We sell equipment from a catalogue to small food shops and light workshops. They ask for an arm that works beside staff at a counter, ladling sauce at first. Please design a six-axis collaborative robot arm with a two-finger gripper and a floor stand.

1. Carry 10 kg, gripper included, at 1,300 mm from the shoulder axis to the tool face.
2. Every axis turns a full turn each way, at 100°/s or more at base and shoulder and 150°/s at the others.
3. Return to a taught point within ±0.1 mm.
4. Hold the load when power fails, and sense contact force at the tool. ISO 10218-1 applies.
5. Protection to IP54 against flour and splashes, with no cable along the outside of the arm.
6. The arm without stand and gripper weighs at most 40 kg, so that two people can lift it.
7. Run from our cabinet: 48 V DC, 350 W on average, through an M23 six-pin plug.
8. The foot fits our present benches: four M8 screws on a 170 mm circle, round a 60 mm cable hole. The tool face follows ISO 9409-1-50-4-M6, with an eight-pin M8 socket giving 24 V at 1 A for our stock gripper.
9. The stand covers at most 500 x 600 mm of floor beside a wall. It puts the point where base and shoulder axes meet 1.0 to 1.2 m up, and the arm must work downward in front of it.
10. The gripper holds a ladle by its flat handle, 7 x 16 mm, without letting it turn.
11. A technician exchanges any joint at the customer's with hand tools.
12. We expect 4,000 arms a year. Stands and ladle grips are made a few at a time. Aim for a factory cost of 6,000 euros an arm, without gripper and stand.
13. We are machine builders with a light-alloy shop. We can't heat-treat aluminium ourselves.

**Design reasoning**

**What the joints must carry**

1. **Worst case: the arm stretched level.** The payload asks 10 x 9.81 x 1.3 = 128 Nm of the shoulder. I estimate another 113 Nm for the links, so about 241 Nm. The elbow sees 68 Nm from the payload and about 40 Nm from the links. With 10 kg held in the fingertips, 157 mm beyond the tool face, the levers grow to 1.48, 0.87 and 0.30 m. Shoulder, elbow and wrist 1 then need about 258, 125 and 32 Nm, links included.

2. **Three joint sizes, 150, 116 and 90 mm across.** One size throughout would save tooling. But the large gear and motor weigh 4.4 kg against 0.8 kg for the small ones. Three large wrists would add 10.8 kg about 1.2 m out, or 127 Nm, which the shoulder doesn't have. So base and shoulder share the large size, the elbow has its own, and all three wrists share the small one.

**Folding close to itself, and past the stand**

3. **Links side by side.** A forked elbow would stop the forearm at the upper arm. Here the forearm runs 140 mm beside the upper arm, which leaves 45 mm between the tubes. ISO 13854 asks 100 mm for a hand, so a guard or a harmless closing force must be worked out before release. The wrist comes back into the upper arm's plane, so it still stops the elbow at about 160° either way. Lengths of 612.7, 571.55 and 116.55 mm add up to 1,301 mm.

4. **A 45° mounting face on the column.** On an upright mount the forearm, 36 mm off the base axis, would meet the column when it folds down. The slope puts the shoulder's centre 57 mm ahead of the column's front face and 1,104 mm up. The base axis then carries weight too: 0.71 x 258 = 183 Nm. A level base axis would carry all 258 Nm.

5. **Column of 190.5 x 2.8 mm square steel tube.** Stiffness decides. The payload, 1.45 m from the column's middle, makes 142 Nm and tilts the top by 142,000 x 990 / (210,000 x 12.3 million) = 0.054 mrad, the hatch ignored. That is 0.08 mm at the tool.

**No backlash, and room for wires**

6. **Strain wave gears, 101:1.** One arcminute of play in a planetary gear would be 0.4 mm at 1.3 m, four times the target. The gears come with crossed roller bearings, which also carry the link.

7. **Frameless motors round a hollow shaft.** Torque constant x current x ratio x 0.75 efficiency gives the lasting torque:

| Joint | Working | Lasting | Needed |
|---|---|---|---|
| Base, shoulder | 0.22 x 16 x 101 x 0.75 | 266 Nm | about 183 and 258 Nm |
| Elbow | 0.14 x 12 x 101 x 0.75 | 127 Nm | about 125 Nm |
| Wrists | 0.13 x 3.8 x 101 x 0.75 | 37 Nm | about 32 Nm |

   Peaks are 330, 150 and 54 Nm. At 120 and 180°/s the line EMF peaks at 38, 36 and 34 V, under the 43 V that the bridge gives.

8. **Wires through the middle.** A tube turns with each output inside the rotor, with a bore of 22.2 mm in the large joints. A power pair and a bus pair run from board to board. A full turn twists them along the axis, so they are torsion-grade and tied only at their ends. At 350 W the base wires carry 7.3 A, hence AWG18.

9. **Two encoders a joint.** One ring turns with the rotor and one with the output. The second reads the link's place behind the gear.

**Holding the load on a failed supply**

10. **A pin between the arms of a star wheel.** A spring-applied disc brake needs a magnet that overcomes its clamping force, 232 N for the large joint. The pin's solenoid only has to overcome a 1.7 N spring, and gives 2.5 N. The star is clamped between friction washers and slips at 415 Nm at the large joint's output, so a stop at speed doesn't break the gear. The price is free travel: up to 90°/101 = 0.9° at the shoulder, or 20 mm at the tool, and the other joints add to it. That drop can crush a hand under the load, so a brake that grips at any angle must replace the pin; its magnet's power, mass and room are to be worked out.

**Taking it apart at the counter**

11. **Clamped seams and screwed seams.** Six large and elbow seams have V ridges, teeth and two half clamps with two M5 screws. One larger tooth and a pin let them close in one position only. The four wrist seams have eight radial M3 screws, as a clamp's ridge would take too much of 90 mm. Rubber bands cover all ten.

12. **Caps with a slanted rim.** At the back of a large joint the rim drops below the deck under the drive board, so the board and its plugs can be reached from the side.

**What the cost aim decides**

13. **Housings are gravity die cast in A356.** A large one milled from solid would start as a block of about 11 kg. Four dies serve six joints. Heat treatment to T6 is ordered with the castings.

14. **Straight links are extruded tube, with turned ends bonded in.** No long casting is needed. The upper tube is 108 x 3 mm; at 330 Nm its bored end, 2.5 mm thick, sees 330,000 / 21,300 = 15 MPa, its small keyway ignored.

15. **Tool end.** A disc with three gauged spokes lies between housing and tool flange and measures the contact force. It feels nothing behind it, so the drives also stop the arm when a link presses on someone, which they tell by motor current and both encoders. Tests must set that force and the speed beside staff before any release. The fingertips have a channel for the ladle's handle.

**Making**

- Housings, elbow bend: cast on sand cores, bored, powder coated. Foot: cast as a ring, turned and milled.
- Flanges, hubs, seal plates: turned, as nearly every seat is round.
- Star wheels, clutch plates, shims: blanked. Caps and wear rings: injection moulded.
- Clamp halves: A380 rings, turned, split, drilled and tapped. Board carriers: die-cast A380.
- Stand: sawn, laser-cut and welded, without tooling, for small lots.
- Bought: gears, motors, bearings, seals, encoder rings, solenoids, gripper.

**Assembly and service**

1. Fit the brake guide, rear bearing and retainer, then stator, rotor and seal plate.
2. Bolt in the gear, then fit the front bearing, wear ring, output flange and cable tube.
3. From the rear, fit brake, clutch, encoders and board. A gauge sets both rings to height.
4. Weld and anchor the stand, bolt on the foot, and plug in the cable through the hatch.
5. Add the links outward, feed the wires through, close each seam and roll its band over.
6. Plug in and tie the wires, fit caps, gripper and fingertips, and calibrate.

To exchange a joint, take off the caps, cut the wires' ties, unplug them, roll back the bands and open its seams. An opened seam drops the links beyond it, so a prop must carry them first, with the power off. Its height, its hold on the links and its load at each seam are still to be worked out.

**Check against the brief**

1. Reach: met, 1,301 mm. Payload: not shown yet. With its centre at the tool face, 1.3 m out, the shoulder has 10% in hand before the new brakes' mass, which must still be counted. With all 10 kg in the fingertips only 3% is left at the shoulder and 2% at the elbow, on estimated link masses, so that is to be tested. The elbow's last 2 Nm bear only 2 / (9.81 x 0.57) = 0.4 kg of brakes at the wrists, and the shoulder's last 8 Nm bear 8 / (9.81 x 1.18) = 0.7 kg; beyond that their motors must grow.
2. Speed: 120 and 180°/s by line EMF, where 100 and 150 are asked; the windings' voltage drop under load must still be worked out. Travel: missed at the elbow, where the links meet at about 160° either way, and at the shoulder, where the elbow meets the column. The joints themselves turn ±360°, and the controller keeps the links off each other and off the stand. The buyer is asked whether this is enough, as a full elbow turn would take a wider arm.
3. Repeatability: to be tested.
4. Holding: not met, for the free travel named above; the load's weight is held by calculation, as the clutches slip at 415, 180 and 58 Nm against 258, 125 and 32 Nm. The new brake's grip, release and stop at speed, contact sensing and ISO 10218-1: to be tested.
5. IP54: to be tested. No outside cables on the arm: met.
6. Mass: met, about 33.5 kg by estimate, which leaves 6.5 kg for the new brakes and any larger motors.
7. Supply: 48 V and M23 met; average power to be tested.
8. Foot: met, four M8 screws on 170 mm. Tool face: met, four M6 on 50 mm and a 63 mm spigot. Socket: met, M8 with eight pins; its 24 V at 1 A is to be tested.
9. Stand: met, 416 x 500 mm, shoulder at 1,104 mm. Its hatch faces the wall, so a hand needs room there. The shoulder's cap swings 277 mm round the base axis and the plate's edge lies at 208 mm, so the stand must be anchored about 170 mm off the wall to leave a hand 100 mm. With that strip it takes 586 x 500 mm. Downward work in front: met with the upper arm leaning forward; hanging straight down, the elbow, 58 mm in radius, would touch the column, 57 mm behind its middle.
10. Ladle: met, the channel is 16.1 mm wide and 33 mm long, so the handle turns 0.1 / 33 rad = 0.2° at most.
11. Joint exchange: not met, for want of the prop. Caps, bands, seams and plugs are laid out for hand tools; the clamps' hold at slip torque is to be tested.
12. Cost: not costed; quotes must be set against the 6,000 euros before release. Shared joint sizes, four housing dies and extruded tubes serve it.
13. Heat treatment: met, the castings come from the foundry as T6.

**Open points**

Not yet in the model that follows:

- The new brake and the service prop: no release without them.
- The guard or harmless closing force for the 45 mm between the tubes: no release without one of them.
- The travel missing at elbow and shoulder: no release until the buyer accepts the shorter travel or the arm is changed to give the full turn.

design.py (build123d, millimetres) builds the pieces and their assembly, and ends with product, the parts list, where each made piece names the folder of its shop programs. Its other words: bodies: what moves as one, the first standing still; joins: how the copies of a body hold; joints: a tree, each at 0 in the pose drawn; stops: copies that meet at the end of a range; loops: pins that close a linkage; couples: gears, screws, belts and cables; followers: pushed along until they touch; springs: their two ends; order: each copy with the way it comes from, and how far; show: about six seconds of the product at work; stands: false if it is held, hung or bolted down; mounted: what a wall, door or bench holds; yearly: how many are made in a year; spec: the ratings, loads, sizes and flows of such a product; drives: what moves each axis; tools: tool points with their payload; harnesses: wires and cables with their ends, holds and runs, cut to length. Part 1 of 4:

FILE: design.py
"""Six-axis collaborative arm (10 kg, 1300 mm reach) with a two-finger gripper, on a slant-topped column."""
import math
from collections import defaultdict, namedtuple
from functools import cache

from build123d import *


# ---------------------------------------------------------------- axes
MOUNT_HEIGHT, MOUNT_SLOPE, MOUNT_DOWNHILL = 1000, 45, 34
SHOULDER_HEIGHT, UPPER_ARM, FOREARM = 180.7, 612.7, 571.55
SHOULDER_OFFSET, ELBOW_OFFSET, WRIST_OFFSET = 176, 140, 174.15
WRIST_1_LENGTH = WRIST_OFFSET - SHOULDER_OFFSET + ELBOW_OFFSET
WRIST_2_LENGTH, WRIST_3_LENGTH = 119.85, 116.55
AXES = ("base", "shoulder", "elbow", "wrist 1", "wrist 2", "wrist 3")
POSE = (-95.5, 138, -49.3, 94, 126, 137.5)
AXIS_RANGE, GEAR_RATIO, GEAR_EFFICIENCY = 360, 101, 0.75

# ---------------------------------------------------------------- seams
CLAMP_BAND, WRIST_BAND, BAND_SUNK, BAND_PROUD = 13, 7, 1, 0.3
BAND_GRIP, BAND_LIP = 0.5, 0.3  # a band's bore is so much under its seat, on the radius, and each edge's lip is squeezed by so much
FLANK = math.tan(math.radians(30))  # ridges, clamps and teeth
RIDGE_TIP, RIDGE_HEIGHT = 2.8, 3.5
TOOTH_HEIGHT, TOOTH_LENGTH, POCKET_DEPTH, KEY_POCKET_DEPTH = 1.2, 4.5, 1.6, 2.2
KEY_TOOTH_DEPTH = KEY_POCKET_DEPTH - 0.3  # the key stands clear in its pocket, so that only the like teeth bear
LAND_RELIEF = 0.2  # between the teeth, so that a seam seats on their flanks without play
SEAM_PIN = (2.5, 10)  # stands half out of a clamped seam, so that the seam goes together in one position only
CLAMP_WIDTH, CLAMP_GAP, CLAMP_SEAT, CLAMP_POCKET, CLAMP_SCREW = 12.6, 1.5, 13, 3.5, (5, 25)
SPIGOT_R, SPIGOT_STOP_R, LIP_END, SEAM_SCREW, SEAM_SCREWS = 39.5, 37, 3.3, (3, 10), 8

# ---------------------------------------------------------------- common to all joints
SLIP, BOND, SEAL_PRESS, BEARING_PRESS = 0.02, 0.05, 0.1, 0.01  # on the radius
STOCK, CORE_PRINT, THINNEST_SAND = 1.2, 20, 3  # of castings
PILOT, WEAR_RING, WEAR_TRACK, WEAR_BOND, TUBE_FLANGE, TUBE_SCREW, TUBE_DOWEL, TUBE_FLAT = 1.5, 4, 1.2, 0.25, 2, (2.5, 6), (2.5, 6), 0.25
WEAR_FILLET, WEAR_LEAD = 0.7, 0.6  # in the wear ring's inside corners, and the chamfer in the housing's mouth that clears it
WAVE_WASHER, WAVE_WIDTH, WAVE_TRAVEL, WAVE_PRELOAD = 2, 2.3, 1, 0.2
BEARING_LIP, BEARING_BOSS, BEARING_PROUD, RETAINER, RETAINER_SUNK = 1.5, 6, 0.15, 1.9, 0.3
HUB_FOOT, HUB_FLANGE, DOG_HEIGHT, SHAFT_END, HUB_TOP, CLUTCH_CAP_TOP, BOARD_LIFT = 0.7, 2.7, 4.7, 7, 9.5, 12.5, 20  # above the deck
HUB_PILOT, FLUTE_D, FLUTE_LENGTH, SET_SCREW, DOG, CLUTCH_SCREW = 2, 3.175, 4.5, (3, 6), (2, 1.5), (2, 8)
LINING, LINING_WIDTH, LINING_FRICTION, STAR, STAR_ARM, CLUTCH_PLATE = 0.8, 4, 0.35, 1.52, 5, 1.52
STAR_SEAT = HUB_FLANGE + LINING
PLATE_SEAT = STAR_SEAT + STAR + LINING
STAR_SPRING, STAR_SPRING_TRAVEL, STAR_SPRING_WAVES = HUB_TOP - PLATE_SEAT - CLUTCH_PLATE, 1.5, 3
PIN_D, PIN_CROWN_D, PIN_LENGTH, PIN_CROWN, PIN_BORE, PIN_TOP, BRAKE_STROKE = 6, 5, 8.5, 2.6, 3.4, STAR_SEAT - 1, 3
GUIDE_D, GUIDE_HEAD_D, GUIDE_FLOOR, GUIDE_VENT, GUIDE_PAD = 8, 10, 1, 1.5, 13
SPRING_D, SPRING_WIRE, SPRING_COILS, SPRING_FREE, PIN_SPRING = 3.1, 0.3, 14, 12.6, 6.4  # 1.7 N with the pin down, 0.9 N with it up
SOLENOID_HOLD, SOLENOID_KICK = 2.5, 2.5  # N, hot: closed on a mean of 12 V, and open on a 48 V pulse
SPRING_SEAT = PIN_TOP - PIN_CROWN - PIN_SPRING
SOLENOID_D, SOLENOID_HEIGHT, PLUNGER_D, PLUNGER_OUT = 11, 17, 2.5, 2  # the star's arms reach the pin's middle, and the plunger passes outside them
ENCODER_RING, ENCODER_WIDTH, ENCODER_LIP, ENCODER_GAP, ENCODER_SCREW, BOARD = 1.5, 6.6, 0.8, 1.3, (2, 3), 1.6  # 0.4 of air under a read head
GAP_SHIM, HUB_FLOAT = 0.61, 0.5  # they let the motor's ring and the output's ring be set to height
ENCODER_SEAT, ENCODER_SCREW_ANGLES = BOARD_LIFT - ENCODER_GAP - ENCODER_RING, (135, 225)
CARRIER_WALL, CARRIER_WIDTH, CARRIER_DRAFT, PILLAR_D, PILLAR_CORE, GAP_FILLER = 2.6, 8, 1.5, 7, (3.6, 11), 0.6
CAP_STANDOFF = (5.5, 8)  # across flats, and the stud's length
GUIDE_WALL, GUIDE_STRIP, TIE_POST, TIE_POST_HEAD, TIE_POST_HEIGHT, TUBE_POST_HEIGHT = 1.3, 4, 2, 7, 11, 20
POST_WIDTH, LEAD_WINDOW, GEAR_SCREWS, RING_SCREWS = 8, 10, 12, 16
CAP_WALL, CAP_BEAD, CAP_SEAT, CAP_POCKET, CAP_SCREW, GASKET, GASKET_GAP = 2.2, 1.7, 8.7, 6.6, (3, 8), 2, 1.35
CAP_LAP, CAP_PLAY, CAP_LAND = 1.4, 0.25, 3  # the bead is a skirt that laps over the housing; the gasket's land runs so far in from the barrel
CAP_TAPER, CAP_ROUND, CAP_FALL = 0.955, 0.16, 0.24  # shares of the radius


class Track:
    """An absolute encoder ring: a master track of so many pole pairs round a nonius track of one pair fewer, and the chip that reads both."""

    def __init__(self, chip, pairs, pole):
        self.chip, self.pairs, self.outer = chip, pairs, round(pairs * pole / math.pi + 1.5, 1)
        self.inner = self.outer - ENCODER_WIDTH


class Size:
    """One size of joint. Heights run from the middle of the output seam toward the cap."""

    def __init__(self, **sizes):
        vars(self).update(sizes)
        self.band = CLAMP_BAND if self.teeth else WRIST_BAND
        self.port_r, self.room_r, self.band_r = self.r - 0.7, self.r - self.wall, self.r - BAND_SUNK
        self.ridge_r, self.throat_r, self.clamp_screw_r = self.r - 12.5, self.r - 21, self.r - 8
        self.neck_r = self.ridge_r - RIDGE_HEIGHT if self.teeth else self.ring_r + 4
        self.journal_r, self.bearing_r, self.bearing_w = self.bearing[0] / 2, self.bearing[1] / 2, self.bearing[2]
        self.collar_r, self.seal_r, self.seal_w = self.seal[0] / 2, self.seal[1] / 2, self.seal[2]
        self.pilot_r, self.spigot_r, self.sleeve_r = self.flex_r + 1, self.journal_r + 1.5, self.journal_r + 5.5
        self.hub_r, self.lead_r, self.solenoid_r = self.sleeve_r + 0.3 + LINING_WIDTH, self.stator_r - 3, self.star_r + PLUNGER_OUT
        self.tube_r, self.tube_bore, self.tube_journal_r = self.tube[0] / 2, self.tube[0] - 2 * self.tube[1], self.tube_bearing[0] / 2
        self.mouth, self.tube_screw_r = self.band / 2 + WEAR_TRACK, self.bearing_r + 3.5
        self.dish = LAND_RELIEF if self.teeth else -0.5
        self.front_bearing = self.flange + PILOT - self.bearing_w
        self.wave = self.flange + PILOT + 1
        self.shoulder = self.flange + self.gear_length
        self.race = self.shoulder - self.brim - self.race_length
        self.seal_face, self.stator = self.shoulder + 0.3, self.shoulder + self.seal_w + 2
        self.stator_end = self.stator + self.stator_length
        self.bulkhead = self.stator_end + 4
        self.deck = self.bulkhead + self.web
        self.rear_bearing = self.deck - BEARING_LIP - self.bearing_w
        self.boss, self.boss_r = self.rear_bearing + BEARING_PROUD, self.bearing_r + BEARING_BOSS
        self.board, self.pillar_r = self.deck + BOARD_LIFT, self.board_r - CARRIER_WIDTH / 2
        self.post_angles = [(k + 0.5) * 360 / self.posts for k in range(self.posts)]
        self.rated = math.floor(self.torque_constant * self.motor_amps * GEAR_RATIO * GEAR_EFFICIENCY)
        self.clutch_newtons = 1000 * self.slip / GEAR_RATIO / (LINING_FRICTION * (2 * self.hub_r - LINING_WIDTH))


# Torque constants are N m an rms ampere. At full speed the line EMF peaks at 38, 36 and 34 V, of the 43 V that the bridge makes of the rail.
# The sink is (left, right, near, far) under the board's bridge, and the pillars are degrees from the port.
LARGE = Size(name="Large", r=75, posts=6, post_r=66, wall=4, web=5, teeth=24, flange=12,
             gear=32, gear_r=71, gear_length=44, race_length=26, brim=3.5, ring_r=55, flex_r=41, wave_w=13, gear_grams=2970,
             gear_screw=(5, 40), gear_screw_r=66, ring_screw=(5, 16), ring_screw_r=50, wave_screw=(3, 16),
             stator_r=47, stator_length=48, rotor_r=29, rotor_seat_r=21, motor_grams=1430, bearing=(35, 47, 7), bearing_type=61807, bearing_grams=29, seal=(50, 62, 7),
             shaft_bore=26.5, tube=(25.4, 1.6), tube_bearing=(25, 32, 4), star_r=37, arms=4, arm_fillet=7, star_strip=0.85, slip=415,
             waves=4, wave_strip=0.5, preload=80, retainer_screw=(2, 10), board_r=69.5, sink=(-27, 27, 41, 62), pillars=(21, 57, 123, 201, 255, 321),
             motor_track=Track("iC-MU150", 64, 1.5), output_track=Track("iC-MU200", 32, 2),
             peak=330, speed=120, torque_constant=0.22, motor_amps=16, motor_wire="AWG14", fuse=None, motor_pins=(3, 4, 2), power_pins=(2, 1))
# The elbow reducer is ordered with its output screws on a 73 circle; the catalogue's 77 would cut the clamp ridge
ELBOW = Size(name="Elbow", r=58, posts=4, post_r=50, wall=3.5, web=4.5, teeth=16, flange=11,
             gear=25, gear_r=55, gear_length=34, race_length=19, brim=3, ring_r=42.5, flex_r=31.5, wave_w=10, gear_grams=1310,
             gear_screw=(4, 30), gear_screw_r=51, ring_screw=(4, 12), ring_screw_r=36.5, wave_screw=(3, 12),
             stator_r=38, stator_length=29, rotor_r=23, rotor_seat_r=16, motor_grams=590, bearing=(25, 37, 7), bearing_type=61805, bearing_grams=22, seal=(40, 50, 5),
             shaft_bore=19, tube=(17.462, 1.2), tube_bearing=(17, 23, 4), star_r=31, arms=3, arm_fillet=6, star_strip=0.55, slip=180,
             waves=3, wave_strip=0.55, preload=75, retainer_screw=(2, 10), board_r=53, sink=(-20, 20, 32.5, 47), pillars=(57, 147, 237, 303),
             motor_track=Track("iC-MU", 64, 1.28), output_track=Track("iC-MU150", 32, 1.5),
             peak=150, speed=180, torque_constant=0.14, motor_amps=12, motor_wire="AWG16", fuse=5, motor_pins=(3, 2, 1), power_pins=(1, 2))
WRIST = Size(name="Wrist", r=45, posts=3, post_r=37, wall=3.4, web=4, teeth=0, flange=6.5,
             gear=17, gear_r=40, gear_length=26, race_length=16.5, brim=2.5, ring_r=30.5, flex_r=21.5, wave_w=8, gear_grams=570,
             gear_screw=(3, 25), gear_screw_r=37, ring_screw=(3, 10), ring_screw_r=27, wave_screw=(2, 10),
             stator_r=30, stator_length=18, rotor_r=17, rotor_seat_r=11, motor_grams=230, bearing=(17, 26, 5), bearing_type=61803, bearing_grams=8, seal=(28, 35, 4),
             shaft_bore=14, tube=(12.7, 1.2), tube_bearing=(12, 18, 4), star_r=25, arms=3, arm_fillet=3, star_strip=0.32, slip=58,
             waves=3, wave_strip=0.28, preload=34, retainer_screw=(2, 8), board_r=40.7, sink=(-17, 12, 26.5, 36), pillars=(40, 143, 197, 284),
             motor_track=Track("iC-MU200", 32, 2), output_track=Track("iC-MU", 32, 1.28),
             peak=54, speed=180, torque_constant=0.13, motor_amps=3.8, motor_wire="AWG20", fuse=2.5, motor_pins=(1, 2, 3), power_pins=(1, 2))


class Casing:
    """The outside of a joint, measured from the point where its axis crosses that of its side port."""

    def __init__(self, name, size, output, port, top, shallow, deep):
        self.name, self.size, self.output, self.port, self.top, self.shallow, self.deep = name, size, output, port, top, shallow, deep
        self.output_seam = Pos(0, 0, -output)
        self.port_seam = Pos(port, 0, 0) * Rot(0, 90, 0)
        self.cap_rim = self.slanted(shallow, deep)
        self.rim = self.cap_rim.offset(CAP_LAP)
        self.standoff = top + output - CAP_SEAT - CAP_WALL - size.deck - CARRIER_WALL

    def slanted(self, shallow, deep):
        """The plane that lies so far under the cap's top at the port and at the back."""
        lean = math.degrees(math.atan2(deep - shallow, 2 * self.size.r))
        return Plane(Pos(0, 0, self.top - (shallow + deep) / 2) * Rot(0, -lean, 0))


LARGE_CASING = Casing("Large", LARGE, output=90, port=SHOULDER_OFFSET - 90, top=93.5, shallow=13, deep=67.5)
ELBOW_CASING = Casing("Elbow", ELBOW, output=75, port=67, top=66, shallow=7.5, deep=54.5)
WRIST_CASING = Casing("Wrist", WRIST, output=60, port=WRIST_2_LENGTH - 64, top=55, shallow=8.5, deep=43.5)
LONG_CASING = Casing("Long wrist", WRIST, output=WRIST_2_LENGTH - WRIST_CASING.port, port=WRIST_1_LENGTH - WRIST_CASING.output,
                   top=WRIST_CASING.top, shallow=WRIST_CASING.shallow, deep=WRIST_CASING.deep)

# ---------------------------------------------------------------- tubes and bend
UPPER_TUBE_R, FOREARM_TUBE_R = 107.95 / 2, 82.55 / 2  # the forearm's 82.55 is the nearest stock tube
UPPER_TUBE_WALL, FOREARM_TUBE_WALL, TUBE_LAP = 3, 2.5, 25
LAP_STOCK, LAP_ROOT, LAP_FILLET = 0.5, 5.5, 0.8  # bored out of the tube; the spigot's wall and radius at its root
LAP_PIN, LAP_PIN_AT, LAP_KEYWAY = (3, 6), 4, 1  # clocks each end in its tube
UPPER_KEYWAYS, FOREARM_KEYWAYS = (1, 1), (1, -1)  # toward +x or -x, at the first end and the last
SHOULDER_FLARE, ELBOW_COLLAR, FOREARM_FLARE, WRIST_COLLAR = 29, 14, 27, 10  # from the seam to the tube
BEND_LEG, BEND_REACH, BEND_R, BEND_WALL = ELBOW_OFFSET - ELBOW_CASING.output, 69, 57.3, 3.5
BEND_SEAMS = (Pos(0, 0, BEND_LEG), Pos(BEND_REACH, 0, 0) * Rot(0, 90, 0))
UPPER_TUBE = UPPER_ARM - LARGE_CASING.port - ELBOW_CASING.port - SHOULDER_FLARE - ELBOW_COLLAR
FOREARM_TUBE = FOREARM - BEND_REACH - WRIST_CASING.port - FOREARM_FLARE - WRIST_COLLAR

# ---------------------------------------------------------------- foot and column
FOOT_R, FOOT_RIM, FOOT_HEIGHT = 95, 13, SHOULDER_HEIGHT - LARGE_CASING.output
FOOT_BOLT_R, FOOT_BOLT, FOOT_WASHER, NOTCH_FLOOR, NOTCH_R, NOTCH_FLARE = 85, (8, 30), 1.6, 17, 8.5, 35
FOOT_RECESS_R, FOOT_RECESS, SOCKET_PLATE, SOCKET_THREAD, TIE_BAR, PLATE_SCREW, DOWEL = 78, 5, 1.52, 20, 32, (3, 8), (8, 16)
COLUMN = 190.5
COLUMN_WALL, TOP_PLATE, TOP_PLATE_WIDTH, WELD_GAP, CABLE_HOLE, FLOOR_PLATE = 2.8, 15, 184.15, 0.2, 60, 9.53
SEAT_PROUD, DOWEL_PLAY, DOWEL_SLOT = 2, 0.03, 10  # the top plate stands above its weld, and the foot has one hole and one slot
HATCH, HATCH_CORNER, HATCH_LAP, HATCH_AT, CABLE_EXIT, CABLE_EXIT_HEIGHT = (110, 140), 15, 13, (15, 845), 40, 125  # on the side toward the wall
PLINTH_HEIGHT, PLINTH_LENGTH, PLINTH_BACK, PLINTH_FRONT, PLINTH_SHEET = 70, 400, 230, 380, 1.9
DRAIN, DRAINS = 7, [(-120, -240), (120, -240)]  # the wash before coating runs out of the plinth here
EDGE_BREAK = 0.3  # on the stand's cut edges that a hand meets

# ---------------------------------------------------------------- tool end; heights run from its seam to the tool face
TOOL_LENGTH = WRIST_3_LENGTH - WRIST_CASING.output
TOOL_SPIGOT_R, TOOL_SPIGOT, TOOL_RECESS_R, TOOL_BOLT_R = 31.5, 6.5, 15.75, 25  # ISO 9409-1-50-4-M6
SENSOR_SEAT, SENSOR, SENSOR_HUB_R, SENSOR_RIM_R, SPOKE, SENSOR_SCREW = 30, 8, 15, 28, 7, (4, 14)
TOOL_FLOOR, TOOL_SEAL, TOOL_STANDOFF, TOOL_SOCKET, TOOL_THREAD, BOARD_SCREW = 42, 46.5, 5, 11, (8, 0.5), (3, 5)
TOOL_STANDOFF_FORM = (5, 5)  # across flats, and the stud's length
SENSOR_DOWEL, SENSOR_DOWEL_R, SENSOR_SLOT = (4, 12), 11.5, 4.6
SENSOR_SCREW_R = (SENSOR_RIM_R + SPIGOT_STOP_R) / 2
TOOL_BOARD = SENSOR_SEAT - SENSOR - TOOL_STANDOFF

# ---------------------------------------------------------------- gripper; (x, z) from the middle of the tool face
GRIPPER_R, COUPLING, GRIPPER_BODY, PALM = 37.5, 14, 50, 99
OUTER_PIVOT, INNER_PIVOT, OUTER_TIP, INNER_TIP = (30.6, 68.8), (12.7, 75.3), (28.5, 125.9), (10.6, 132.4)
KNUCKLE_PINS = ((47.2, 85.3), (56.8, 87))
LINK_R, GRIPPER_PIN, KNUCKLE_W, FINGER_W, HEAD_W, INNER_W, FINGER_SWING = 5.5, 4, 14, 27, 30, 39, 42
TIP_SEAT, TIP_FOOT, TIP_LENGTH, TIP_REACH, TIP_BLADE, TIP_W, TIP_SCREW = 141, 9, 33, 21, 5.5, 22, (3, 10)
COUPLING_SCREW, GRIPPER_SCREW, COUPLING_LEAD = (6, 12), (5, 30), 7.5
LINK_STEP, LINK_HOLES, LINK_HOLE, LINK_EDGE = 37, (20, 27), 2.5, 0.6  # step and holes are measured from the inner pivot
FINGER_HOLLOW, BARREL_SEAM = 40, 0.5
PIVOT_HEAD, TONGUE_W, TONGUE_SCREW = (5.5, 0.5), 28, (3, 8)
HANDLE, LADLE_ROD, LADLE_R, LADLE_DEPTH, LADLE_LUG = 7, 230, 38, 30, 18
HANDLE_W, CHANNEL_PLAY, CHANNEL_DEPTH, CHANNEL_LEAD = 16, 0.1, 3, 1  # the handle lies in a channel of each fingertip


# ================================================================ features
def broken(points):
    """An outline in which each (r, z, c) is a corner chamfered by c. A negative c stays: it rounds its corner."""
    outline = []
    for before, (r, z, *chamfer), after in zip(points[-1:] + points[:-1], points, points[1:] + points[:1]):
        if chamfer and chamfer[0] > 0:
            for other in (before, after):
                share = chamfer[0] / math.dist((r, z), other[:2])
                outline.append((r + (other[0] - r) * share, z + (other[1] - z) * share))
        else:
            outline.append((r, z, *chamfer))
    return outline


def section(points, plane=Plane.XZ):
    outline = broken(points)
    with BuildSketch(plane) as sketch:
        Polygon(*[corner[:2] for corner in outline], align=None)
        for r, z, radius in (corner for corner in outline if len(corner) > 2):
            fillet(sketch.vertices().sort_by_distance((r, z, 0))[0], -radius)
    return sketch.sketch


def turned(points):
    with BuildPart() as part:
        revolve(section(points), Axis.Z)
    return part.part


def ring_outline(inner, outer, start, end):
    return [(inner, start), (outer, start), (outer, end), (inner, end)]


def ring(inner, outer, start, end):
    return turned(ring_outline(inner, outer, start, end))


def circle_of(r, z, count, start=0, down=False):
    """Places on a bolt circle, facing up or down."""
    return [Rot(0, 0, start + 360 * k / count) * Pos(r, 0, z) * Rot(180 * down, 0, 0) for k in range(count)]


def round_the_seam(r):
    """Places of a wrist seam's screws, facing outward."""
    return [place * Rot(0, 90, 0) for place in circle_of(r, 0, SEAM_SCREWS, 180 / SEAM_SCREWS)]


PITCH = {2: 0.4, 2.5: 0.45, 3: 0.5, 4: 0.7, 5: 0.8, 6: 1, 8: 1.25}
CLEARANCE = {2: 2.4, 2.5: 2.9, 3: 3.4, 4: 4.5, 5: 5.5, 6: 6.6, 8: 8.5}
CAP_HEAD = {2: 3.8, 3: 5.5, 4: 7, 5: 8.5, 6: 10, 8: 13}
HEX_KEY = {2: 1.5, 3: 2.5, 4: 3, 5: 4, 6: 5, 8: 6}
BUTTON_HEAD = {2.5: (4.7, 1.4, 1.5), 3: (5.7, 1.65, 2)}
FLAT_HEAD = {2: (3.8, 1.5), 3: (5.5, 2.3)}
DRILL_POINT = 0.18  # of the diameter, at 140 degrees

# Like holes. Each place lies in a mouth and faces out; kind is plain, reamed or tapped; head is a counterbore's (d, depth).
Holes = namedtuple("Holes", "places d depth kind through head countersink fine_pitch", defaults=("plain", True, None, 0, 0))


def tapped(places, d, engaged):
    return Holes(places, d, engaged + 2 * PITCH[d], "tapped", False)


def counterbored(places, d, depth, head_depth):
    return Holes(places, CLEARANCE[d], depth, head=(CAP_HEAD[d] + 0.5, head_depth))


def pilot_hole(holes):
    """Diameter and depth of the drilled hole under a thread or a reamed seat."""
    if holes.kind == "tapped":
        pitch = holes.fine_pitch or PITCH[holes.d]
        return holes.d - pitch, holes.depth + 2 * pitch
    return (holes.d - 0.2, holes.depth + 1) if holes.kind == "reamed" else (holes.d, holes.depth)


def drill(*patterns):
    """Cuts holes in the part that is being built."""
    for holes in patterns:
        r, (pilot, deep) = holes.d / 2, pilot_hole(holes)
        mouth = [(r, 0.1)]
        if holes.head:
            mouth = [(holes.head[0] / 2, 0.1), (holes.head[0] / 2, -holes.head[1]), (r, -holes.head[1])]
        if holes.countersink:
            mouth = [(holes.countersink / 2 + 0.1, 0.1), (r, r - holes.countersink / 2)]
        end = [(0, -holes.depth)] if holes.through else [(pilot / 2, -holes.depth), (pilot / 2, -deep), (0, -deep - DRILL_POINT * pilot)]
        tool = turned([(0, 0.1), *mouth, (r, -holes.depth), *end])
        with Locations(*holes.places):
            add(tool, mode=Mode.SUBTRACT)


# ================================================================ seams
def vees(size, key_depth=KEY_POCKET_DEPTH):
    """The V of each tooth and pocket of a clamped seam. The first is larger, and marks the joint's zero."""
    with BuildPart() as part:
        for k in range(size.teeth):
            depth = POCKET_DEPTH if k else key_depth
            with BuildSketch(Plane.YZ.rotated((0, 0, 360 * k / size.teeth)).offset(size.throat_r - 1)):
                Polygon((0, -depth), *((side * (depth + 2 * LAND_RELIEF) / FLANK, 2 * LAND_RELIEF) for side in (1, -1)), align=None)
        extrude(amount=size.ridge_r - size.throat_r + 3)
    return part.part


@cache
def tooth_gaps(size):
    return ring(size.ridge_r - TOOTH_LENGTH - 0.2, size.ridge_r + 1, -TOOTH_HEIGHT - 1, LAND_RELIEF) - vees(size, KEY_TOOTH_DEPTH)


def seam_pin_place(size):
    return Rot(0, 0, 180 / size.teeth) * Pos((size.throat_r + size.neck_r) / 2, 0, 0)


def seam_pin_seat(size):
    return Holes([seam_pin_place(size) * Pos(0, 0, LAND_RELIEF) * Rot(180, 0, 0)], SEAM_PIN[0] - 0.02, SEAM_PIN[1] / 2, "reamed", False)


def seam_pin_hole(size, seam):
    return Holes([seam * seam_pin_place(size)], SEAM_PIN[0] + 0.3, SEAM_PIN[1] / 2 + 0.5, through=False)


def ridge(size, way=1):
    """The V ridge of a clamped seam, from the seam's plane to its neck."""
    return [(size.ridge_r, way * RIDGE_TIP), (size.neck_r, way * (RIDGE_TIP + RIDGE_HEIGHT * FLANK))]


def toothed_ridge(size):
    root = size.ridge_r - TOOTH_LENGTH
    return [(root, LAND_RELIEF), (root, -TOOTH_HEIGHT), (size.ridge_r, -TOOTH_HEIGHT), *ridge(size)]


def port_outline(size):
    """The turned faces of a port, from its bore to its shoulder: a ridge for a clamp, or a lip for screws."""
    back = -size.band / 2
    if size.teeth:
        return [(size.throat_r, back), (size.throat_r, 0, 0.5), (size.ridge_r, 0), *ridge(size, -1), (size.neck_r, back)]
    return [(SPIGOT_R, back), (SPIGOT_R, LIP_END, 0.5), (size.band_r, LIP_END), (size.band_r, back)]


def port_bore(size):
    """The radius of a port as cast."""
    return size.throat_r - STOCK if size.teeth else SPIGOT_STOP_R


def lip_holes(seam):
    return Holes([seam * place for place in round_the_seam(WRIST.band_r)], CLEARANCE[SEAM_SCREW[0]], WRIST.band_r - SPIGOT_R + 0.3, countersink=5.7)


def finish_port(size, seam):
    """Machines a port on the casting that is being built."""
    back = -size.band / 2
    add(seam * turned([(0, back), *port_outline(size), (size.r + 1, back), (size.r + 1, 9), (0, 9)]), mode=Mode.SUBTRACT)
    if size.teeth:
        add(seam * vees(size), mode=Mode.SUBTRACT)
        drill(seam_pin_hole(size, seam))
    else:
        drill(lip_holes(seam))


def clamp_outline(size):
    bore, root, half = size.neck_r + 0.7, size.ridge_r + 0.5, CLAMP_WIDTH / 2
    wide, narrow = (RIDGE_TIP + (size.ridge_r - r) * FLANK for r in (bore, root))
    back = [(size.band_r - 0.1, -half, 0.4), (size.band_r, 0), (size.band_r - 0.1, half, 0.4)]
    return [(bore, -half), *back, (bore, half), (bore, wide), (root, narrow), (root, -narrow), (bore, -wide)]


def clamp_holes(size):
    d, length = CLAMP_SCREW
    head = CAP_HEAD[d] + 0.5
    mouth = math.sqrt(size.band_r ** 2 - (size.clamp_screw_r - head / 2) ** 2) + 0.5
    return (counterbored([Pos(size.clamp_screw_r, mouth, 0) * Rot(-90, 0, 0)], d, mouth, mouth - CLAMP_SEAT),
            tapped([Pos(-size.clamp_screw_r, CLAMP_GAP / 2, 0) * Rot(90, 0, 0)], d, length - CLAMP_SEAT - CLAMP_GAP / 2))


def clamp_blank(size):
    r = size.band_r - 2.5 - CLAMP_POCKET / 2
    start, end = math.degrees(math.acos(1 - 11 / r)), 180 - math.degrees(math.asin(20 / r))
    with BuildPart() as part:
        revolve(section(clamp_outline(size)), Axis.Z, 180)
        split(bisect_by=Plane.XZ.offset(-CLAMP_GAP / 2), keep=Keep.BOTTOM)
        for side in (1, -1):
            with BuildSketch(Plane.XY.offset(side * CLAMP_WIDTH / 2)):
                with BuildLine(mode=Mode.PRIVATE):
                    arc = CenterArc((0, 0), r, start, end - start)
                SlotArc(arc, CLAMP_POCKET)
            extrude(amount=-side * CLAMP_WIDTH / 3, taper=4, mode=Mode.SUBTRACT)
    return part.part


def clamp_notch(size):
    """The way of a clamp's screw, open to the outside beside its head."""
    holes = clamp_holes(size)[0]
    with BuildPart() as part:
        with BuildSketch(Plane.XZ.offset(-CLAMP_SEAT)):
            SlotCenterPoint((size.clamp_screw_r + 5, 0), (size.clamp_screw_r, 0), holes.head[0])
        extrude(amount=-2 * size.r, taper=-0.6)
        with Locations(Pos(size.clamp_screw_r, 0, 0) * Rot(-90, 0, 0)):
            add(ring(0, holes.d / 2, CLAMP_GAP / 2, CLAMP_SEAT))
    return part.part


def make_clamp_half(size):
    with BuildPart() as part:
        add(clamp_blank(size))
        add(clamp_notch(size), mode=Mode.SUBTRACT)
        drill(clamp_holes(size)[1])
    return part.part


def band_outline(size):
    """A lip on each edge seals against the face beside it; at a turning seam that is the greased wear ring."""
    half, bore, outer = size.band / 2, size.band_r - BAND_GRIP, size.r + BAND_PROUD
    edge = [(bore, half), (size.band_r - 0.2, half), (size.band_r + 0.1, half + BAND_LIP), (size.band_r + 0.6, half + BAND_LIP), (outer, half - 0.3)]
    return [*((r, -z) for r, z in edge), *edge[::-1]]


def make_band(size):
    with BuildPart() as part:
        revolve(section(band_outline(size)), Axis.Z)
    return part.part


def wear_ring_outline(size):
    """It is bonded into the housing's mouth by a closed bead, which seals behind it. Its brim is the track of the band's lip."""
    bore, seat, track, back = size.neck_r + 0.6, size.gear_r + 0.5 - WEAR_BOND, size.band / 2, size.mouth + WEAR_RING - 0.2
    return [(bore, track + 0.15), (size.band_r - 0.2, track + 0.15), (size.band_r + 0.1, track), (size.r, track), (size.r, size.mouth),
            (seat, size.mouth, -WEAR_FILLET), (seat - 0.05, back, 0.4), (seat - 1.4, back), (seat - 1.6, size.mouth + 1, -WEAR_FILLET), (bore, size.mouth + 1)]


def make_wear_ring(size):
    with BuildPart() as part:
        revolve(section(wear_ring_outline(size)), Axis.Z)
    return part.part


# ================================================================ housing and cap
def blend(casing):
    """The neck that flows from the side port into the barrel."""
    size = casing.size
    barrel, port = size.r - 0.06, size.port_r
    start = min(casing.port - size.band / 2, 1.3 * size.r)

    def point(angle, t):
        s, c = math.sin(math.radians(angle)), math.cos(math.radians(angle))
        flare = min(0.24 * size.r, casing.output - size.mouth - port - 1.5) * c / math.hypot(c, 0.35) * (1 - 0.75 * max(c, 0) ** 3)
        y = (size.r - 0.3) * s
        x = math.sqrt(barrel ** 2 - y ** 2)
        on_port, knee, on_barrel = Vector(start, port * s, port * c), Vector((barrel ** 2 - port * s * y) / x, port * s, port * c), Vector(x, y, port * c + flare)
        return on_port * (1 - t) ** 2 + knee * 2 * t * (1 - t) + on_barrel * t ** 2

    def loop(points):
        return Wire(Edge.make_spline(points, periodic=True, parameters=list(range(len(points) + 1))))

    angles = range(180, 540, 6)
    loops = [loop([point(a, t) for a in angles]) for t in (0, 0.25, 0.5, 0.75, 1)]
    mouth = loop([point(a, 0) + Vector(casing.port - size.band / 2 + STOCK - start, 0, 0) for a in angles])
    root = loop([Vector(-size.r / 4, point(a, 1).Y / 2, point(a, 1).Z) for a in angles])
    skins = [Solid.make_loft(loops, ruled).faces().filter_by(GeomType.BSPLINE)[0] for loops, ruled in (([mouth, loops[0]], True), (loops, False), ([loops[-1], root], True))]
    return Solid(Shell([Face(mouth), *skins, Face(root)])).fix()


def port_end(size):
    """How far a port is cast beyond its seam's plane."""
    return (0 if size.teeth else LIP_END) + STOCK


def port_stub(size):
    return ring(0, (size.ridge_r if size.teeth else size.band_r) + STOCK, -size.band / 2 + STOCK / 2, port_end(size))


def port_print(size):
    return ring(0, port_bore(size), -CLAMP_BAND, CORE_PRINT)


@cache
def housing_outside(casing):
    size = casing.size
    with BuildPart() as part:
        with BuildSketch(Plane.XY.offset(size.mouth - STOCK - casing.output).rotated((0, 0, 180))):
            Circle(size.r)
        extrude(amount=casing.output + casing.top)
        add(blend(casing))
        split(bisect_by=casing.rim.offset(STOCK), keep=Keep.BOTTOM)
        add(casing.port_seam * port_stub(size))
    return part.part


def housing_bore(size):
    """The seats of wear ring, gear, seal plate, stator and rear bearing, from the mouth inward"""
    wear, lip = size.mouth + WEAR_RING, size.deck - BEARING_LIP
    return [(size.r + 1, size.mouth), (size.gear_r + 0.5, size.mouth, WEAR_LEAD), (size.gear_r + 0.5, wear), (size.gear_r, wear),
            (size.gear_r, size.shoulder), (size.stator_r + 1, size.shoulder, 0.3), (size.stator_r + 1, size.stator - 0.5),
            (size.stator_r, size.stator - 0.5, 0.3), (size.stator_r, size.stator_end), (size.stator_r - 2.5, size.stator_end),
            (size.stator_r - 4.5, size.boss), (size.bearing_r, size.boss, 0.4), (size.bearing_r, lip), (size.bearing_r - 3, lip)]


def post_holes(size):
    return tapped(circle_of(size.post_r, size.deck, size.posts, size.post_angles[0]), CAP_SCREW[0], CAP_STANDOFF[1] - CARRIER_WALL)


def gear_holes(size):
    d, length = size.gear_screw
    return tapped(circle_of(size.gear_screw_r, size.shoulder, GEAR_SCREWS, size.post_angles[0], True), d, length - size.race_length - size.brim)


def brake_pin_hole(size):
    return Holes([Pos(-size.star_r, 0, size.deck)], GUIDE_D, size.deck - size.stator_end, "reamed")


def retainer_holes(size):
    d = size.retainer_screw[0]
    return Holes(circle_of(size.bearing_r + BEARING_BOSS / 2, size.deck, 4, 45), CLEARANCE[d], size.deck - size.rear_bearing, countersink=FLAT_HEAD[d][0] + 2 * RETAINER_SUNK)


@cache
def motor_seat(size):
    """What stands inside the walls: the gear's barrel, the motor's cup, screw bosses, and ribs that end in the board's posts"""
    floor, cup = size.shoulder + size.web, size.stator_r + size.wall
    with BuildPart() as part:
        revolve(section([(0, -20), (size.r - 0.5, -20), (size.r - 0.5, floor), (cup, floor, 3), (cup, size.deck + STOCK, 3), (0, size.deck + STOCK)]), Axis.Z)
        with BuildSketch(Plane.XY.offset(floor - 1)):
            with PolarLocations(size.gear_screw_r, GEAR_SCREWS, size.post_angles[0]):
                Circle(size.room_r - size.gear_screw_r + 1.3)
        extrude(amount=pilot_hole(gear_holes(size))[1] - size.web + 4.5)
        for inner, width, top in ((cup - 3, size.wall, size.deck - 4), (size.post_r - POST_WIDTH / 2, POST_WIDTH, size.deck + STOCK)):
            with BuildSketch(Plane.XY.offset(floor - 1)):
                with PolarLocations((inner + size.room_r + 2) / 2, size.posts, size.post_angles[0]):
                    RectangleRounded(size.room_r + 2 - inner, width, 0.2 * width)
            extrude(amount=top - floor + 1)
    return part.part


@cache
def housing_core(casing):
    """The room inside the casting, which runs out through its three mouths"""
    size = casing.size
    gear, motor, hub, eye = size.gear_r - STOCK, size.stator_r - STOCK, size.boss_r, size.bearing_r - 2
    end_wall, room = -size.band / 2 - size.wall - 1, size.room_r - 1.5
    barrel, web = size.r - 0.5, casing.port + end_wall - THINNEST_SAND
    with BuildPart() as part:
        with Locations(casing.output_seam):
            add(ring(0, size.room_r, size.shoulder, casing.output + casing.top + CORE_PRINT), rotation=(0, 0, 170))
        with Locations(casing.port_seam):
            add(turned([(0, -casing.port), (room, -casing.port), (room, end_wall, 2), (0, end_wall)]))
        if web < barrel:  # a web with hollow ends joins the gear's barrel to the port's end wall where they stand too close for sand
            half = math.ceil(math.sqrt(barrel ** 2 - web ** 2))
            with BuildSketch(Plane((web + THINNEST_SAND / 2, 0, 2 - port_bore(size)))):
                Rectangle(2 * THINNEST_SAND, 2 * half)
                with Locations((0, half), (0, -half)):
                    Circle(THINNEST_SAND / 2 + 0.2, mode=Mode.SUBTRACT)
            extrude(amount=-size.r / 2, mode=Mode.SUBTRACT)
        add(casing.port_seam * port_print(size))
        with Locations(casing.output_seam):
            add(motor_seat(size), mode=Mode.SUBTRACT)
            add(turned([(0, -CORE_PRINT), (gear, -CORE_PRINT), (gear, size.shoulder - STOCK, 1), (motor, size.shoulder - STOCK), (motor, size.bulkhead, 1.5), (hub, size.bulkhead, 1),
                        (hub, size.boss - STOCK), (eye, size.boss - STOCK), (eye, size.deck + 2), (0, size.deck + 2)]))
        with BuildSketch(Plane.XY.offset(size.boss + 0.5 - casing.output)):
            with Locations((-(hub + motor) / 2, 0)):
                Rectangle(motor - hub + 5, GUIDE_PAD)
        extrude(amount=size.web, mode=Mode.SUBTRACT)
        with BuildSketch(Plane.XY.offset(size.stator_end + 2 - casing.output)):
            SlotCenterPoint((size.stator_r, 0), (size.lead_r - 1, 0), LEAD_WINDOW)
        extrude(amount=size.web + 5)
    return part.part


def board_room(size):
    return size.room_r + 0.4


def make_housing(casing):
    size = casing.size
    bore = housing_bore(size)
    with BuildPart() as part:
        add(housing_outside(casing))
        split(bisect_by=casing.rim, keep=Keep.BOTTOM)
        add(housing_core(casing), mode=Mode.SUBTRACT)
        with Locations(casing.output_seam):
            add(turned([(0, 0), (size.r + 1, 0), *bore, (0, bore[-1][1])]), mode=Mode.SUBTRACT)
            add(ring(0, board_room(size), size.deck, casing.output + casing.top), mode=Mode.SUBTRACT)
            drill(gear_holes(size), post_holes(size), brake_pin_hole(size), retainer_holes(size))
        finish_port(size, casing.port_seam)
    return part.part


def slanted_ring(plane, r):
    """Where a slanted plane meets an upright cylinder."""
    with BuildSketch(Plane((0, 0, plane.origin.dot(plane.z_dir) / plane.z_dir.Z), plane.x_dir, plane.z_dir)) as sketch:
        Ellipse(r / plane.z_dir.Z + 0.001, r)
    return sketch.sketch


def cap_places(casing, depth):
    return circle_of(casing.size.post_r, casing.top - depth, casing.size.posts, casing.size.post_angles[0])


def cap_loft(casing, *runs):
    """Each run is lofted through rows of (radius, depth at the port, depth at the back)."""
    with BuildPart() as part:
        for rows in runs:
            loft([slanted_ring(casing.slanted(shallow, deep), r) for r, shallow, deep in rows])
    return part.part


def cap_shoulder(r, inset, shallow, deep, top=0):
    return [(r - inset * (1 - math.cos(a)), top + shallow * (1 - math.sin(a)), top + deep * (1 - math.sin(a))) for a in map(math.radians, (0, 22, 45, 68, 90))]


@cache
def cap_outside(casing):
    r, shallow, deep = casing.size.r, casing.shallow, casing.deep
    bead = [(r + CAP_BEAD, shallow, deep), (r + CAP_BEAD - 0.2, shallow - 3.2, deep - 3.2)]
    crest = [bead[-1], (r + CAP_BEAD - 0.7, shallow - 4.2, deep - 5.2), (r - 0.2, shallow - 4.8, deep - 7)]
    shoulder = cap_shoulder(CAP_TAPER * r, CAP_ROUND * r, 0.4 * shallow - 1, CAP_FALL * r)
    with BuildPart() as part:
        add(cap_loft(casing, bead, crest, [crest[-1], shoulder[0]], shoulder))
        with Locations(*cap_places(casing, CAP_SEAT)):
            add(cap_notch(CAP_POCKET), mode=Mode.SUBTRACT)
        with Locations(*cap_places(casing, CAP_SEAT + CAP_WALL)):
            Cylinder(CLEARANCE[CAP_SCREW[0]] / 2, CAP_SEAT, align=(Align.CENTER, Align.CENTER, Align.MIN), mode=Mode.SUBTRACT)
    return part.part


@cache
def cap_room(casing):
    r, shallow, deep = casing.size.r, casing.shallow, casing.deep
    shoulder = cap_shoulder(CAP_TAPER * r - CAP_WALL, CAP_ROUND * r - CAP_WALL, 0.4 * shallow - 1.8, CAP_FALL * r - CAP_WALL, CAP_WALL)
    land = (CAP_LAP + GASKET_GAP) / casing.rim.z_dir.Z
    with BuildPart() as part:
        add(cap_loft(casing, [(r - CAP_LAND, shallow - land + 0.2, deep - land + 0.2), shoulder[0]], shoulder))
        add(cap_loft(casing, [(r + CAP_PLAY + 0.08, shallow + 1, deep + 1), (r + CAP_PLAY, shallow - land, deep - land)]))
        with Locations(*cap_places(casing, CAP_SEAT + CAP_WALL)):
            add(cap_notch(CAP_POCKET + 3), mode=Mode.SUBTRACT)
    return part.part


@cache
def cap_notch(width):
    """A screw's notch, or the wall round it, which runs out through the cap's side."""
    with BuildPart() as part:
        for z, draft in ((0, 0), (CAP_SEAT + CAP_WALL, 0.8)):
            with BuildSketch(Plane.XY.offset(z)):
                SlotCenterPoint((5, 0), (10, 0), width + draft)
        loft(ruled=True)
    return part.part


def make_cap(casing):
    with BuildPart() as part:
        add(cap_outside(casing))
        add(cap_room(casing), mode=Mode.SUBTRACT)
    return part.part


def gasket_edges(casing):
    """Half axes of the gasket's outer and inner ellipse. The cap's skirt locates it, and its adhesive back holds it on the land."""
    return [(r / casing.rim.z_dir.Z, r) for r in (casing.size.r, casing.size.r - CAP_LAND)]


def make_gasket(casing):
    outer, inner = gasket_edges(casing)
    with BuildPart() as part:
        with BuildSketch():
            Ellipse(*outer)
            Ellipse(*inner, mode=Mode.SUBTRACT)
        extrude(amount=GASKET)
    return part.part


# ================================================================ inside a joint
def flange_outline(size):
    back, seat, bore = size.flange + PILOT, size.front_bearing - WAVE_WASHER, tube_hub_r(size)
    if size.teeth:
        outside = toothed_ridge(size)
    else:
        dish_r, front = tube_flange_r(size) + 1, -WRIST_BAND / 2
        outside = [(dish_r, size.dish), (dish_r, front, 0.5), (SPIGOT_R - SLIP, front, 0.5), (SPIGOT_R - SLIP, LIP_END), (size.neck_r, LIP_END)]
    return [(bore, size.dish, 0.3), *outside, (size.neck_r, size.flange, 0.4), (size.pilot_r - SLIP, size.flange), (size.pilot_r - SLIP, back, 0.3),
            (size.bearing_r, back, 0.4), (size.bearing_r, seat), (bore, seat)]


def flange_holes(size):
    front, seat = (size.dish, size.ring_screw[0] + 0.5) if size.teeth else (-WRIST_BAND / 2, 1.5)
    holes = [counterbored(circle_of(size.ring_screw_r, front, RING_SCREWS, down=True), size.ring_screw[0], size.flange - front, seat - front),
             tapped(circle_of(size.tube_screw_r, size.dish, 3, down=True), TUBE_SCREW[0], TUBE_SCREW[1] - TUBE_FLANGE)]
    return [*holes, tube_dowel_seat(size), seam_pin_seat(size) if size.teeth else spigot_holes()]


def tube_dowel_seat(size):
    return Holes(circle_of(size.tube_screw_r, size.dish, 1, 180, True), TUBE_DOWEL[0] - 0.02, TUBE_DOWEL[1] - TUBE_FLANGE, "reamed", False)


def spigot_holes():
    return tapped(round_the_seam(SPIGOT_R), SEAM_SCREW[0], SEAM_SCREW[1] - WRIST.band_r + SPIGOT_R)

def make_output_flange(size):
    with BuildPart() as part:
        revolve(section(flange_outline(size)), Axis.Z)
        if size.teeth:
            add(tooth_gaps(size), mode=Mode.SUBTRACT)
        drill(*flange_holes(size))
    return part.part


def shaft_outline(size):
    bore, journal, seat, nose = size.shaft_bore / 2, size.journal_r, size.rotor_seat_r - BOND, size.journal_r + 1.3
    collar, magnet, end = size.wave + size.wave_w, size.stator + 3, size.deck + SHAFT_END
    return [(bore, size.front_bearing), (journal, size.front_bearing, 0.4), (journal, collar), (size.collar_r, collar, 0.6), (size.collar_r, magnet, 0.3),
            (seat, magnet), (seat, size.rear_bearing - 2.5, 0.4), (nose, size.rear_bearing - 2.5), (nose, size.rear_bearing), (journal, size.rear_bearing),
            (journal, end, 0.3), (bore, end)]


def wave_holes(size):
    d = size.wave_screw[0]
    return counterbored(circle_of((size.journal_r + size.collar_r) / 2 + 0.3, size.wave, 4, 45, True), d, size.wave_w, d + 0.5)


def shaft_holes(size):
    d, length = size.wave_screw
    return tapped([place * Pos(0, 0, -size.wave_w) for place in wave_holes(size).places], d, length - size.wave_w + d + 0.5)


def radial(r, z, *angles):
    """Places on a round face, facing outward."""
    return [Rot(0, 0, angle) * Pos(r, 0, z) * Rot(0, 90, 0) for angle in angles]


def dog_holes(size):
    """The set screws' dog points stand in these, and carry the brake's torque in shear."""
    return Holes(radial(size.journal_r, size.deck + DOG_HEIGHT, 135, 315), DOG[0] + 0.05, size.journal_r - size.shaft_bore / 2 + 0.3)


def make_rotor_shaft(size):
    with BuildPart() as part:
        revolve(section(shaft_outline(size)), Axis.Z)
        drill(shaft_holes(size), dog_holes(size))
    return part.part


def retainer_threads(size):
    return Holes([Pos(0, 0, RETAINER - size.deck) * place for place in retainer_holes(size).places], size.retainer_screw[0], RETAINER, "tapped")


def retainer_radii(size):
    return size.bearing_r - 1.5, size.boss_r - 0.5


def make_retainer(size):
    """It clamps the rear bearing's outer ring against the housing's lip, so that this bearing takes the reducer's thrust both ways."""
    inner, outer = retainer_radii(size)
    with BuildPart() as part:
        with BuildSketch():
            Circle(outer)
            Circle(inner, mode=Mode.SUBTRACT)
        extrude(amount=RETAINER)
        drill(retainer_threads(size))
    return part.part


def seal_plate_outline(size):
    front, back, outer, hub = size.seal_face, size.stator - 0.5, size.stator_r + 1 - SLIP, size.seal_r + 3
    return [(size.seal_r, front, 0.4), (hub, front, 0.4), (hub, back - 3.5), (outer, back - 3.5), (outer, back, 0.4), (size.collar_r + 1, back),
            (size.collar_r + 1, front + size.seal_w), (size.seal_r, front + size.seal_w)]


def make_seal_plate(size):
    with BuildPart() as part:
        revolve(section(seal_plate_outline(size)), Axis.Z)
    return part.part


def tube_flange_r(size):
    return size.bearing_r + 6


def tube_hub_r(size):
    return round(size.tube_r + 1.5, 1)


def cable_tube_outline(size):
    """Drawn tube, with a journal for its bearing and the encoder hub."""
    bore, journal, step, end = size.tube_bore / 2, size.tube_journal_r - 0.005, size.deck + SHAFT_END, size.deck + ENCODER_SEAT + ENCODER_LIP
    front = size.dish - TUBE_FLANGE / 2
    return [(bore, front), (size.tube_r, front), (size.tube_r, step), (journal, step), (journal, end, 0.3), (bore, end, 0.3)]


def make_cable_tube(size):
    """The encoder hub's screws bear on two flats."""
    with BuildPart() as part:
        revolve(section(cable_tube_outline(size)), Axis.Z)
        with BuildSketch(Plane.XY.offset(size.deck + CLUTCH_CAP_TOP + HUB_FLOAT)):
            with Locations(*[Rot(0, 0, angle) * Pos(size.tube_journal_r - TUBE_FLAT, 0) for angle in ENCODER_SCREW_ANGLES]):
                Rectangle(1, size.tube_r, align=(Align.MIN, Align.CENTER))
        extrude(amount=BOARD_LIFT, mode=Mode.SUBTRACT)
    return part.part


def tube_flange_holes(size):
    return Holes([place * Pos(0, 0, TUBE_FLANGE) for place in flange_holes(size)[1].places], CLEARANCE[TUBE_SCREW[0]], TUBE_FLANGE)


def tube_flange_outline(size):
    bore, socket, pilot, front, end = size.tube_bore / 2, size.tube_r + BOND, tube_hub_r(size) - SLIP, size.dish - TUBE_FLANGE, size.front_bearing - 0.7
    return [(bore, front, -0.8), (tube_flange_r(size), front, 0.3), (tube_flange_r(size), size.dish), (pilot, size.dish), (pilot, end, 0.3),
            (socket, end, 0.3), (socket, front + TUBE_FLANGE / 2), (bore, front + TUBE_FLANGE / 2)]


def make_tube_flange(size):
    """It is bonded over the cable tube's end, piloted in the output flange and clocked by a dowel in its slot. Its mouth is rounded for the wires."""
    with BuildPart() as part:
        revolve(section(tube_flange_outline(size)), Axis.Z)
        with BuildSketch(Plane.XY.offset(size.dish)):
            SlotCenterPoint((-tube_flange_r(size), 0), (0.5 - size.tube_screw_r, 0), TUBE_DOWEL[0] + SLIP)
        extrude(amount=-TUBE_FLANGE, mode=Mode.SUBTRACT)
        drill(tube_flange_holes(size))
    return part.part


# ---------------------------------------------------------------- brake and encoders; heights run from the deck
def hub_outline(size):
    bore, nose, front, floor = size.journal_r + 0.01, size.journal_r + 1.3, -BEARING_LIP, SHAFT_END
    return [(bore, front, 0.3), (nose, front), (nose, HUB_FOOT), (size.hub_r, HUB_FOOT, 0.3), (size.hub_r, HUB_FLANGE), (size.sleeve_r, HUB_FLANGE),
            (size.sleeve_r, HUB_TOP, 0.3), (size.spigot_r, HUB_TOP, 0.3), (size.spigot_r, floor), (bore, floor)]


def set_screw_holes(size):
    wall = size.sleeve_r - size.journal_r
    return Holes([Pos(0, 0, -size.deck) * place * Pos(0, 0, wall) for place in dog_holes(size).places], SET_SCREW[0], wall + 0.3, "tapped")


def clutch_cap_holes(size):
    return Holes(circle_of((size.spigot_r + size.sleeve_r) / 2, CLUTCH_CAP_TOP, 4), CLEARANCE[CLUTCH_SCREW[0]], CLUTCH_CAP_TOP - HUB_TOP)


def hub_threads(size):
    holes = clutch_cap_holes(size)
    return tapped([place * Pos(0, 0, -holes.depth) for place in holes.places], CLUTCH_SCREW[0], CLUTCH_SCREW[1] - holes.depth)


def flutes(size):
    """The middles (x, y) of the grooves in the hub, which drive the clutch plate by its tabs."""
    return [tuple(place.position)[:2] for place in circle_of(size.sleeve_r, 0, 2, 45)]


def make_brake_hub(size):
    with BuildPart() as part:
        revolve(section(hub_outline(size)), Axis.Z)
        with BuildSketch(Plane.XY.offset(HUB_TOP)):
            with Locations(*flutes(size)):
                Circle(FLUTE_D / 2)
        extrude(amount=-FLUTE_LENGTH, mode=Mode.SUBTRACT)
        drill(set_screw_holes(size), hub_threads(size))
    return part.part


def make_star_wheel(size):
    """At full speed its arms pass the pin 5 ms or more apart, and the pin is fully up in 3.2 ms.
    The arms flare into the ring, which springs with them when one strikes the pin."""
    root = size.hub_r + 1
    with BuildPart() as part:
        with BuildSketch() as star:
            with Locations(Rot(0, 0, 180)):
                Circle(root)
            with PolarLocations(size.star_r / 2, size.arms, 180 + 180 / size.arms):
                Rectangle(size.star_r, STAR_ARM)
            fillet([corner for corner in star.vertices() if abs(corner.Y) > 0.1 and Vector(corner).length < size.star_r], size.arm_fillet)
            fillet([corner for corner in star.vertices() if Vector(corner).length > size.star_r], 1.2)
            Circle(size.sleeve_r + 0.1, mode=Mode.SUBTRACT)
        extrude(amount=STAR)
    return part.part


def make_clutch_plate(size):
    with BuildPart() as part:
        with BuildSketch() as plate:
            Circle(size.hub_r)
            Circle(size.sleeve_r + 0.15, mode=Mode.SUBTRACT)
            with Locations(*flutes(size)):
                Circle(FLUTE_D / 2 - 0.15)
            fillet([corner for corner in plate.vertices() if abs(corner.Y) > 0.1 and Vector(corner).length > size.sleeve_r], 0.5)
        extrude(amount=CLUTCH_PLATE)
    return part.part


def make_gap_shim(size):
    """It lies under the clutch cap. The same die blanks it from 0.3 to 0.91 thick, and the one is taken that brings the motor's ring to height."""
    holes = clutch_cap_holes(size)
    with BuildPart() as part:
        with BuildSketch():
            Circle(size.hub_r)
            Circle(size.spigot_r + 0.15, mode=Mode.SUBTRACT)
            with PolarLocations(size.spigot_r, len(holes.places)):
                SlotCenterToCenter(size.sleeve_r - size.spigot_r, holes.d, mode=Mode.SUBTRACT)
        extrude(amount=GAP_SHIM)
    return part.part


def clutch_cap_outline(size):
    """It holds the clutch's spring down, and carries the cable tube's bearing and the motor's encoder ring."""
    track, seat, spigot, front = size.motor_track, size.tube_bearing[1] / 2 - BEARING_PRESS, size.spigot_r - 0.01, HUB_TOP - HUB_PILOT
    outer, top, floor = track.outer + ENCODER_LIP, ENCODER_SEAT + ENCODER_LIP, CLUTCH_CAP_TOP - size.tube_bearing[2]
    return [(seat - 1, front), (spigot, front, 0.3), (spigot, HUB_TOP + GAP_SHIM), (outer, HUB_TOP + GAP_SHIM, 0.5), (outer, top), (track.outer + SLIP, top),
            (track.outer + SLIP, ENCODER_SEAT), (track.inner, ENCODER_SEAT), (track.inner, CLUTCH_CAP_TOP), (seat, CLUTCH_CAP_TOP, 0.3), (seat, floor), (seat - 1, floor)]


def encoder_screw_holes(size):
    wall = ENCODER_SCREW[1] + 0.5
    return Holes(radial(size.tube_journal_r + wall, CLUTCH_CAP_TOP + 2.3, *ENCODER_SCREW_ANGLES), ENCODER_SCREW[0], wall + 0.3, "tapped")


def key_holes(size):
    """A key reaches the encoder hub's screws through the clutch cap's rim."""
    height = encoder_screw_holes(size).places[0].position.Z
    return Holes(radial(size.motor_track.outer + ENCODER_LIP, height, *range(45, 360, 90)), 3, ENCODER_WIDTH + ENCODER_LIP + 0.3)


def make_clutch_cap(size):
    with BuildPart() as part:
        revolve(section(clutch_cap_outline(size)), Axis.Z)
        drill(clutch_cap_holes(size), key_holes(size))
    return part.part


def encoder_hub_outline(size):
    """It slides on the tube, clear of the bearing, and is locked where its ring is at height."""
    track, bore, top = size.output_track, size.tube_journal_r + 0.01, ENCODER_SEAT + ENCODER_LIP
    front, body, under = CLUTCH_CAP_TOP + HUB_FLOAT, size.tube_journal_r + ENCODER_SCREW[1] + 0.5, ENCODER_SEAT - 1.2
    return [(bore, front, 0.3), (body, front), (body, under), (track.outer, under),
            (track.outer, ENCODER_SEAT), (track.inner - SLIP, ENCODER_SEAT), (track.inner - SLIP, top, 0.3), (bore, top)]


def make_encoder_hub(size):
    with BuildPart() as part:
        revolve(section(encoder_hub_outline(size)), Axis.Z)
        drill(encoder_screw_holes(size))
    return part.part


def brake_guide_outline():
    seat, bottom = GUIDE_D / 2 + 0.015, SPRING_SEAT - GUIDE_FLOOR
    return [(0, bottom), (seat, bottom, 0.4), (seat, 0), (GUIDE_HEAD_D / 2, 0), (GUIDE_HEAD_D / 2, PIN_TOP, 0.3), (PIN_D / 2, PIN_TOP, 0.3), (PIN_D / 2, SPRING_SEAT), (0, SPRING_SEAT)]


def guide_vent():
    return Holes(circle_of(0, SPRING_SEAT - GUIDE_FLOOR, 1, down=True), GUIDE_VENT, GUIDE_FLOOR)


def make_brake_guide():
    with BuildPart() as part:
        revolve(section(brake_guide_outline()), Axis.Z)
        drill(guide_vent())
    return part.part


def brake_pin_outline():
    """A cup over its spring. The star strikes the solid crown, which is thinner than the guide's bore, so that a bruise can't jam it."""
    outer, crown, bottom, roof = PIN_D / 2 - SLIP, PIN_CROWN_D / 2, PIN_TOP - PIN_LENGTH, PIN_TOP - PIN_CROWN
    return [(0, roof), (PIN_BORE / 2, roof), (PIN_BORE / 2, bottom), (outer, bottom, 0.3), (outer, roof + 0.2), (crown, roof + 0.5), (crown, PIN_TOP, 0.3), (0, PIN_TOP)]


def make_brake_pin():
    with BuildPart() as part:
        revolve(section(brake_pin_outline()), Axis.Z)
    return part.part


def make_brake_spring():
    with BuildPart() as part:
        revolve(section(ring_outline(SPRING_D / 2 - SPRING_WIRE, SPRING_D / 2, 0, PIN_SPRING)), Axis.Z)
    return part.part


# ---------------------------------------------------------------- drive board
SOCKETS = {"power port": "J1", "power tube": "J2", "bus port": "J3", "bus tube": "J4", "motor": "J5", "tool": "J6", "gauges": "J7"}
# The middle (x, y) and the turn of each socket. Those with pins through the board stand outside the encoder rings.
PLUGS = {"Large": {"power port": (46, -24, 0), "bus port": (28, -16, 0), "motor": (42, 27, 180), "power tube": (-33, 24, 0), "bus tube": (-19, -12, 0)},
         "Elbow": {"power port": (35, -22, 0), "bus port": (21, -14, 0), "motor": (38, 22.5, 90), "power tube": (-28, 19, 0), "bus tube": (-15, -11, 0)},
         "Wrist": {"power port": (26, -19, 0), "bus port": (16, -10, 0), "motor": (21, 20.5, 270), "power tube": (-22, 16, 0), "bus tube": (-12, -9.5, 0)}}
MOTOR_PEG, MOTOR_PEGS = 3, {"Large": ((-8.02, 3.18), (8.02, 3.18))}  # from the middle of a Mega-Fit 2 x 2 header


def pillar_threads(size):
    return tapped([Rot(0, 0, angle) * Pos(size.pillar_r, 0, BOARD_LIFT) for angle in size.pillars], BOARD_SCREW[0], BOARD_SCREW[1] - BOARD)
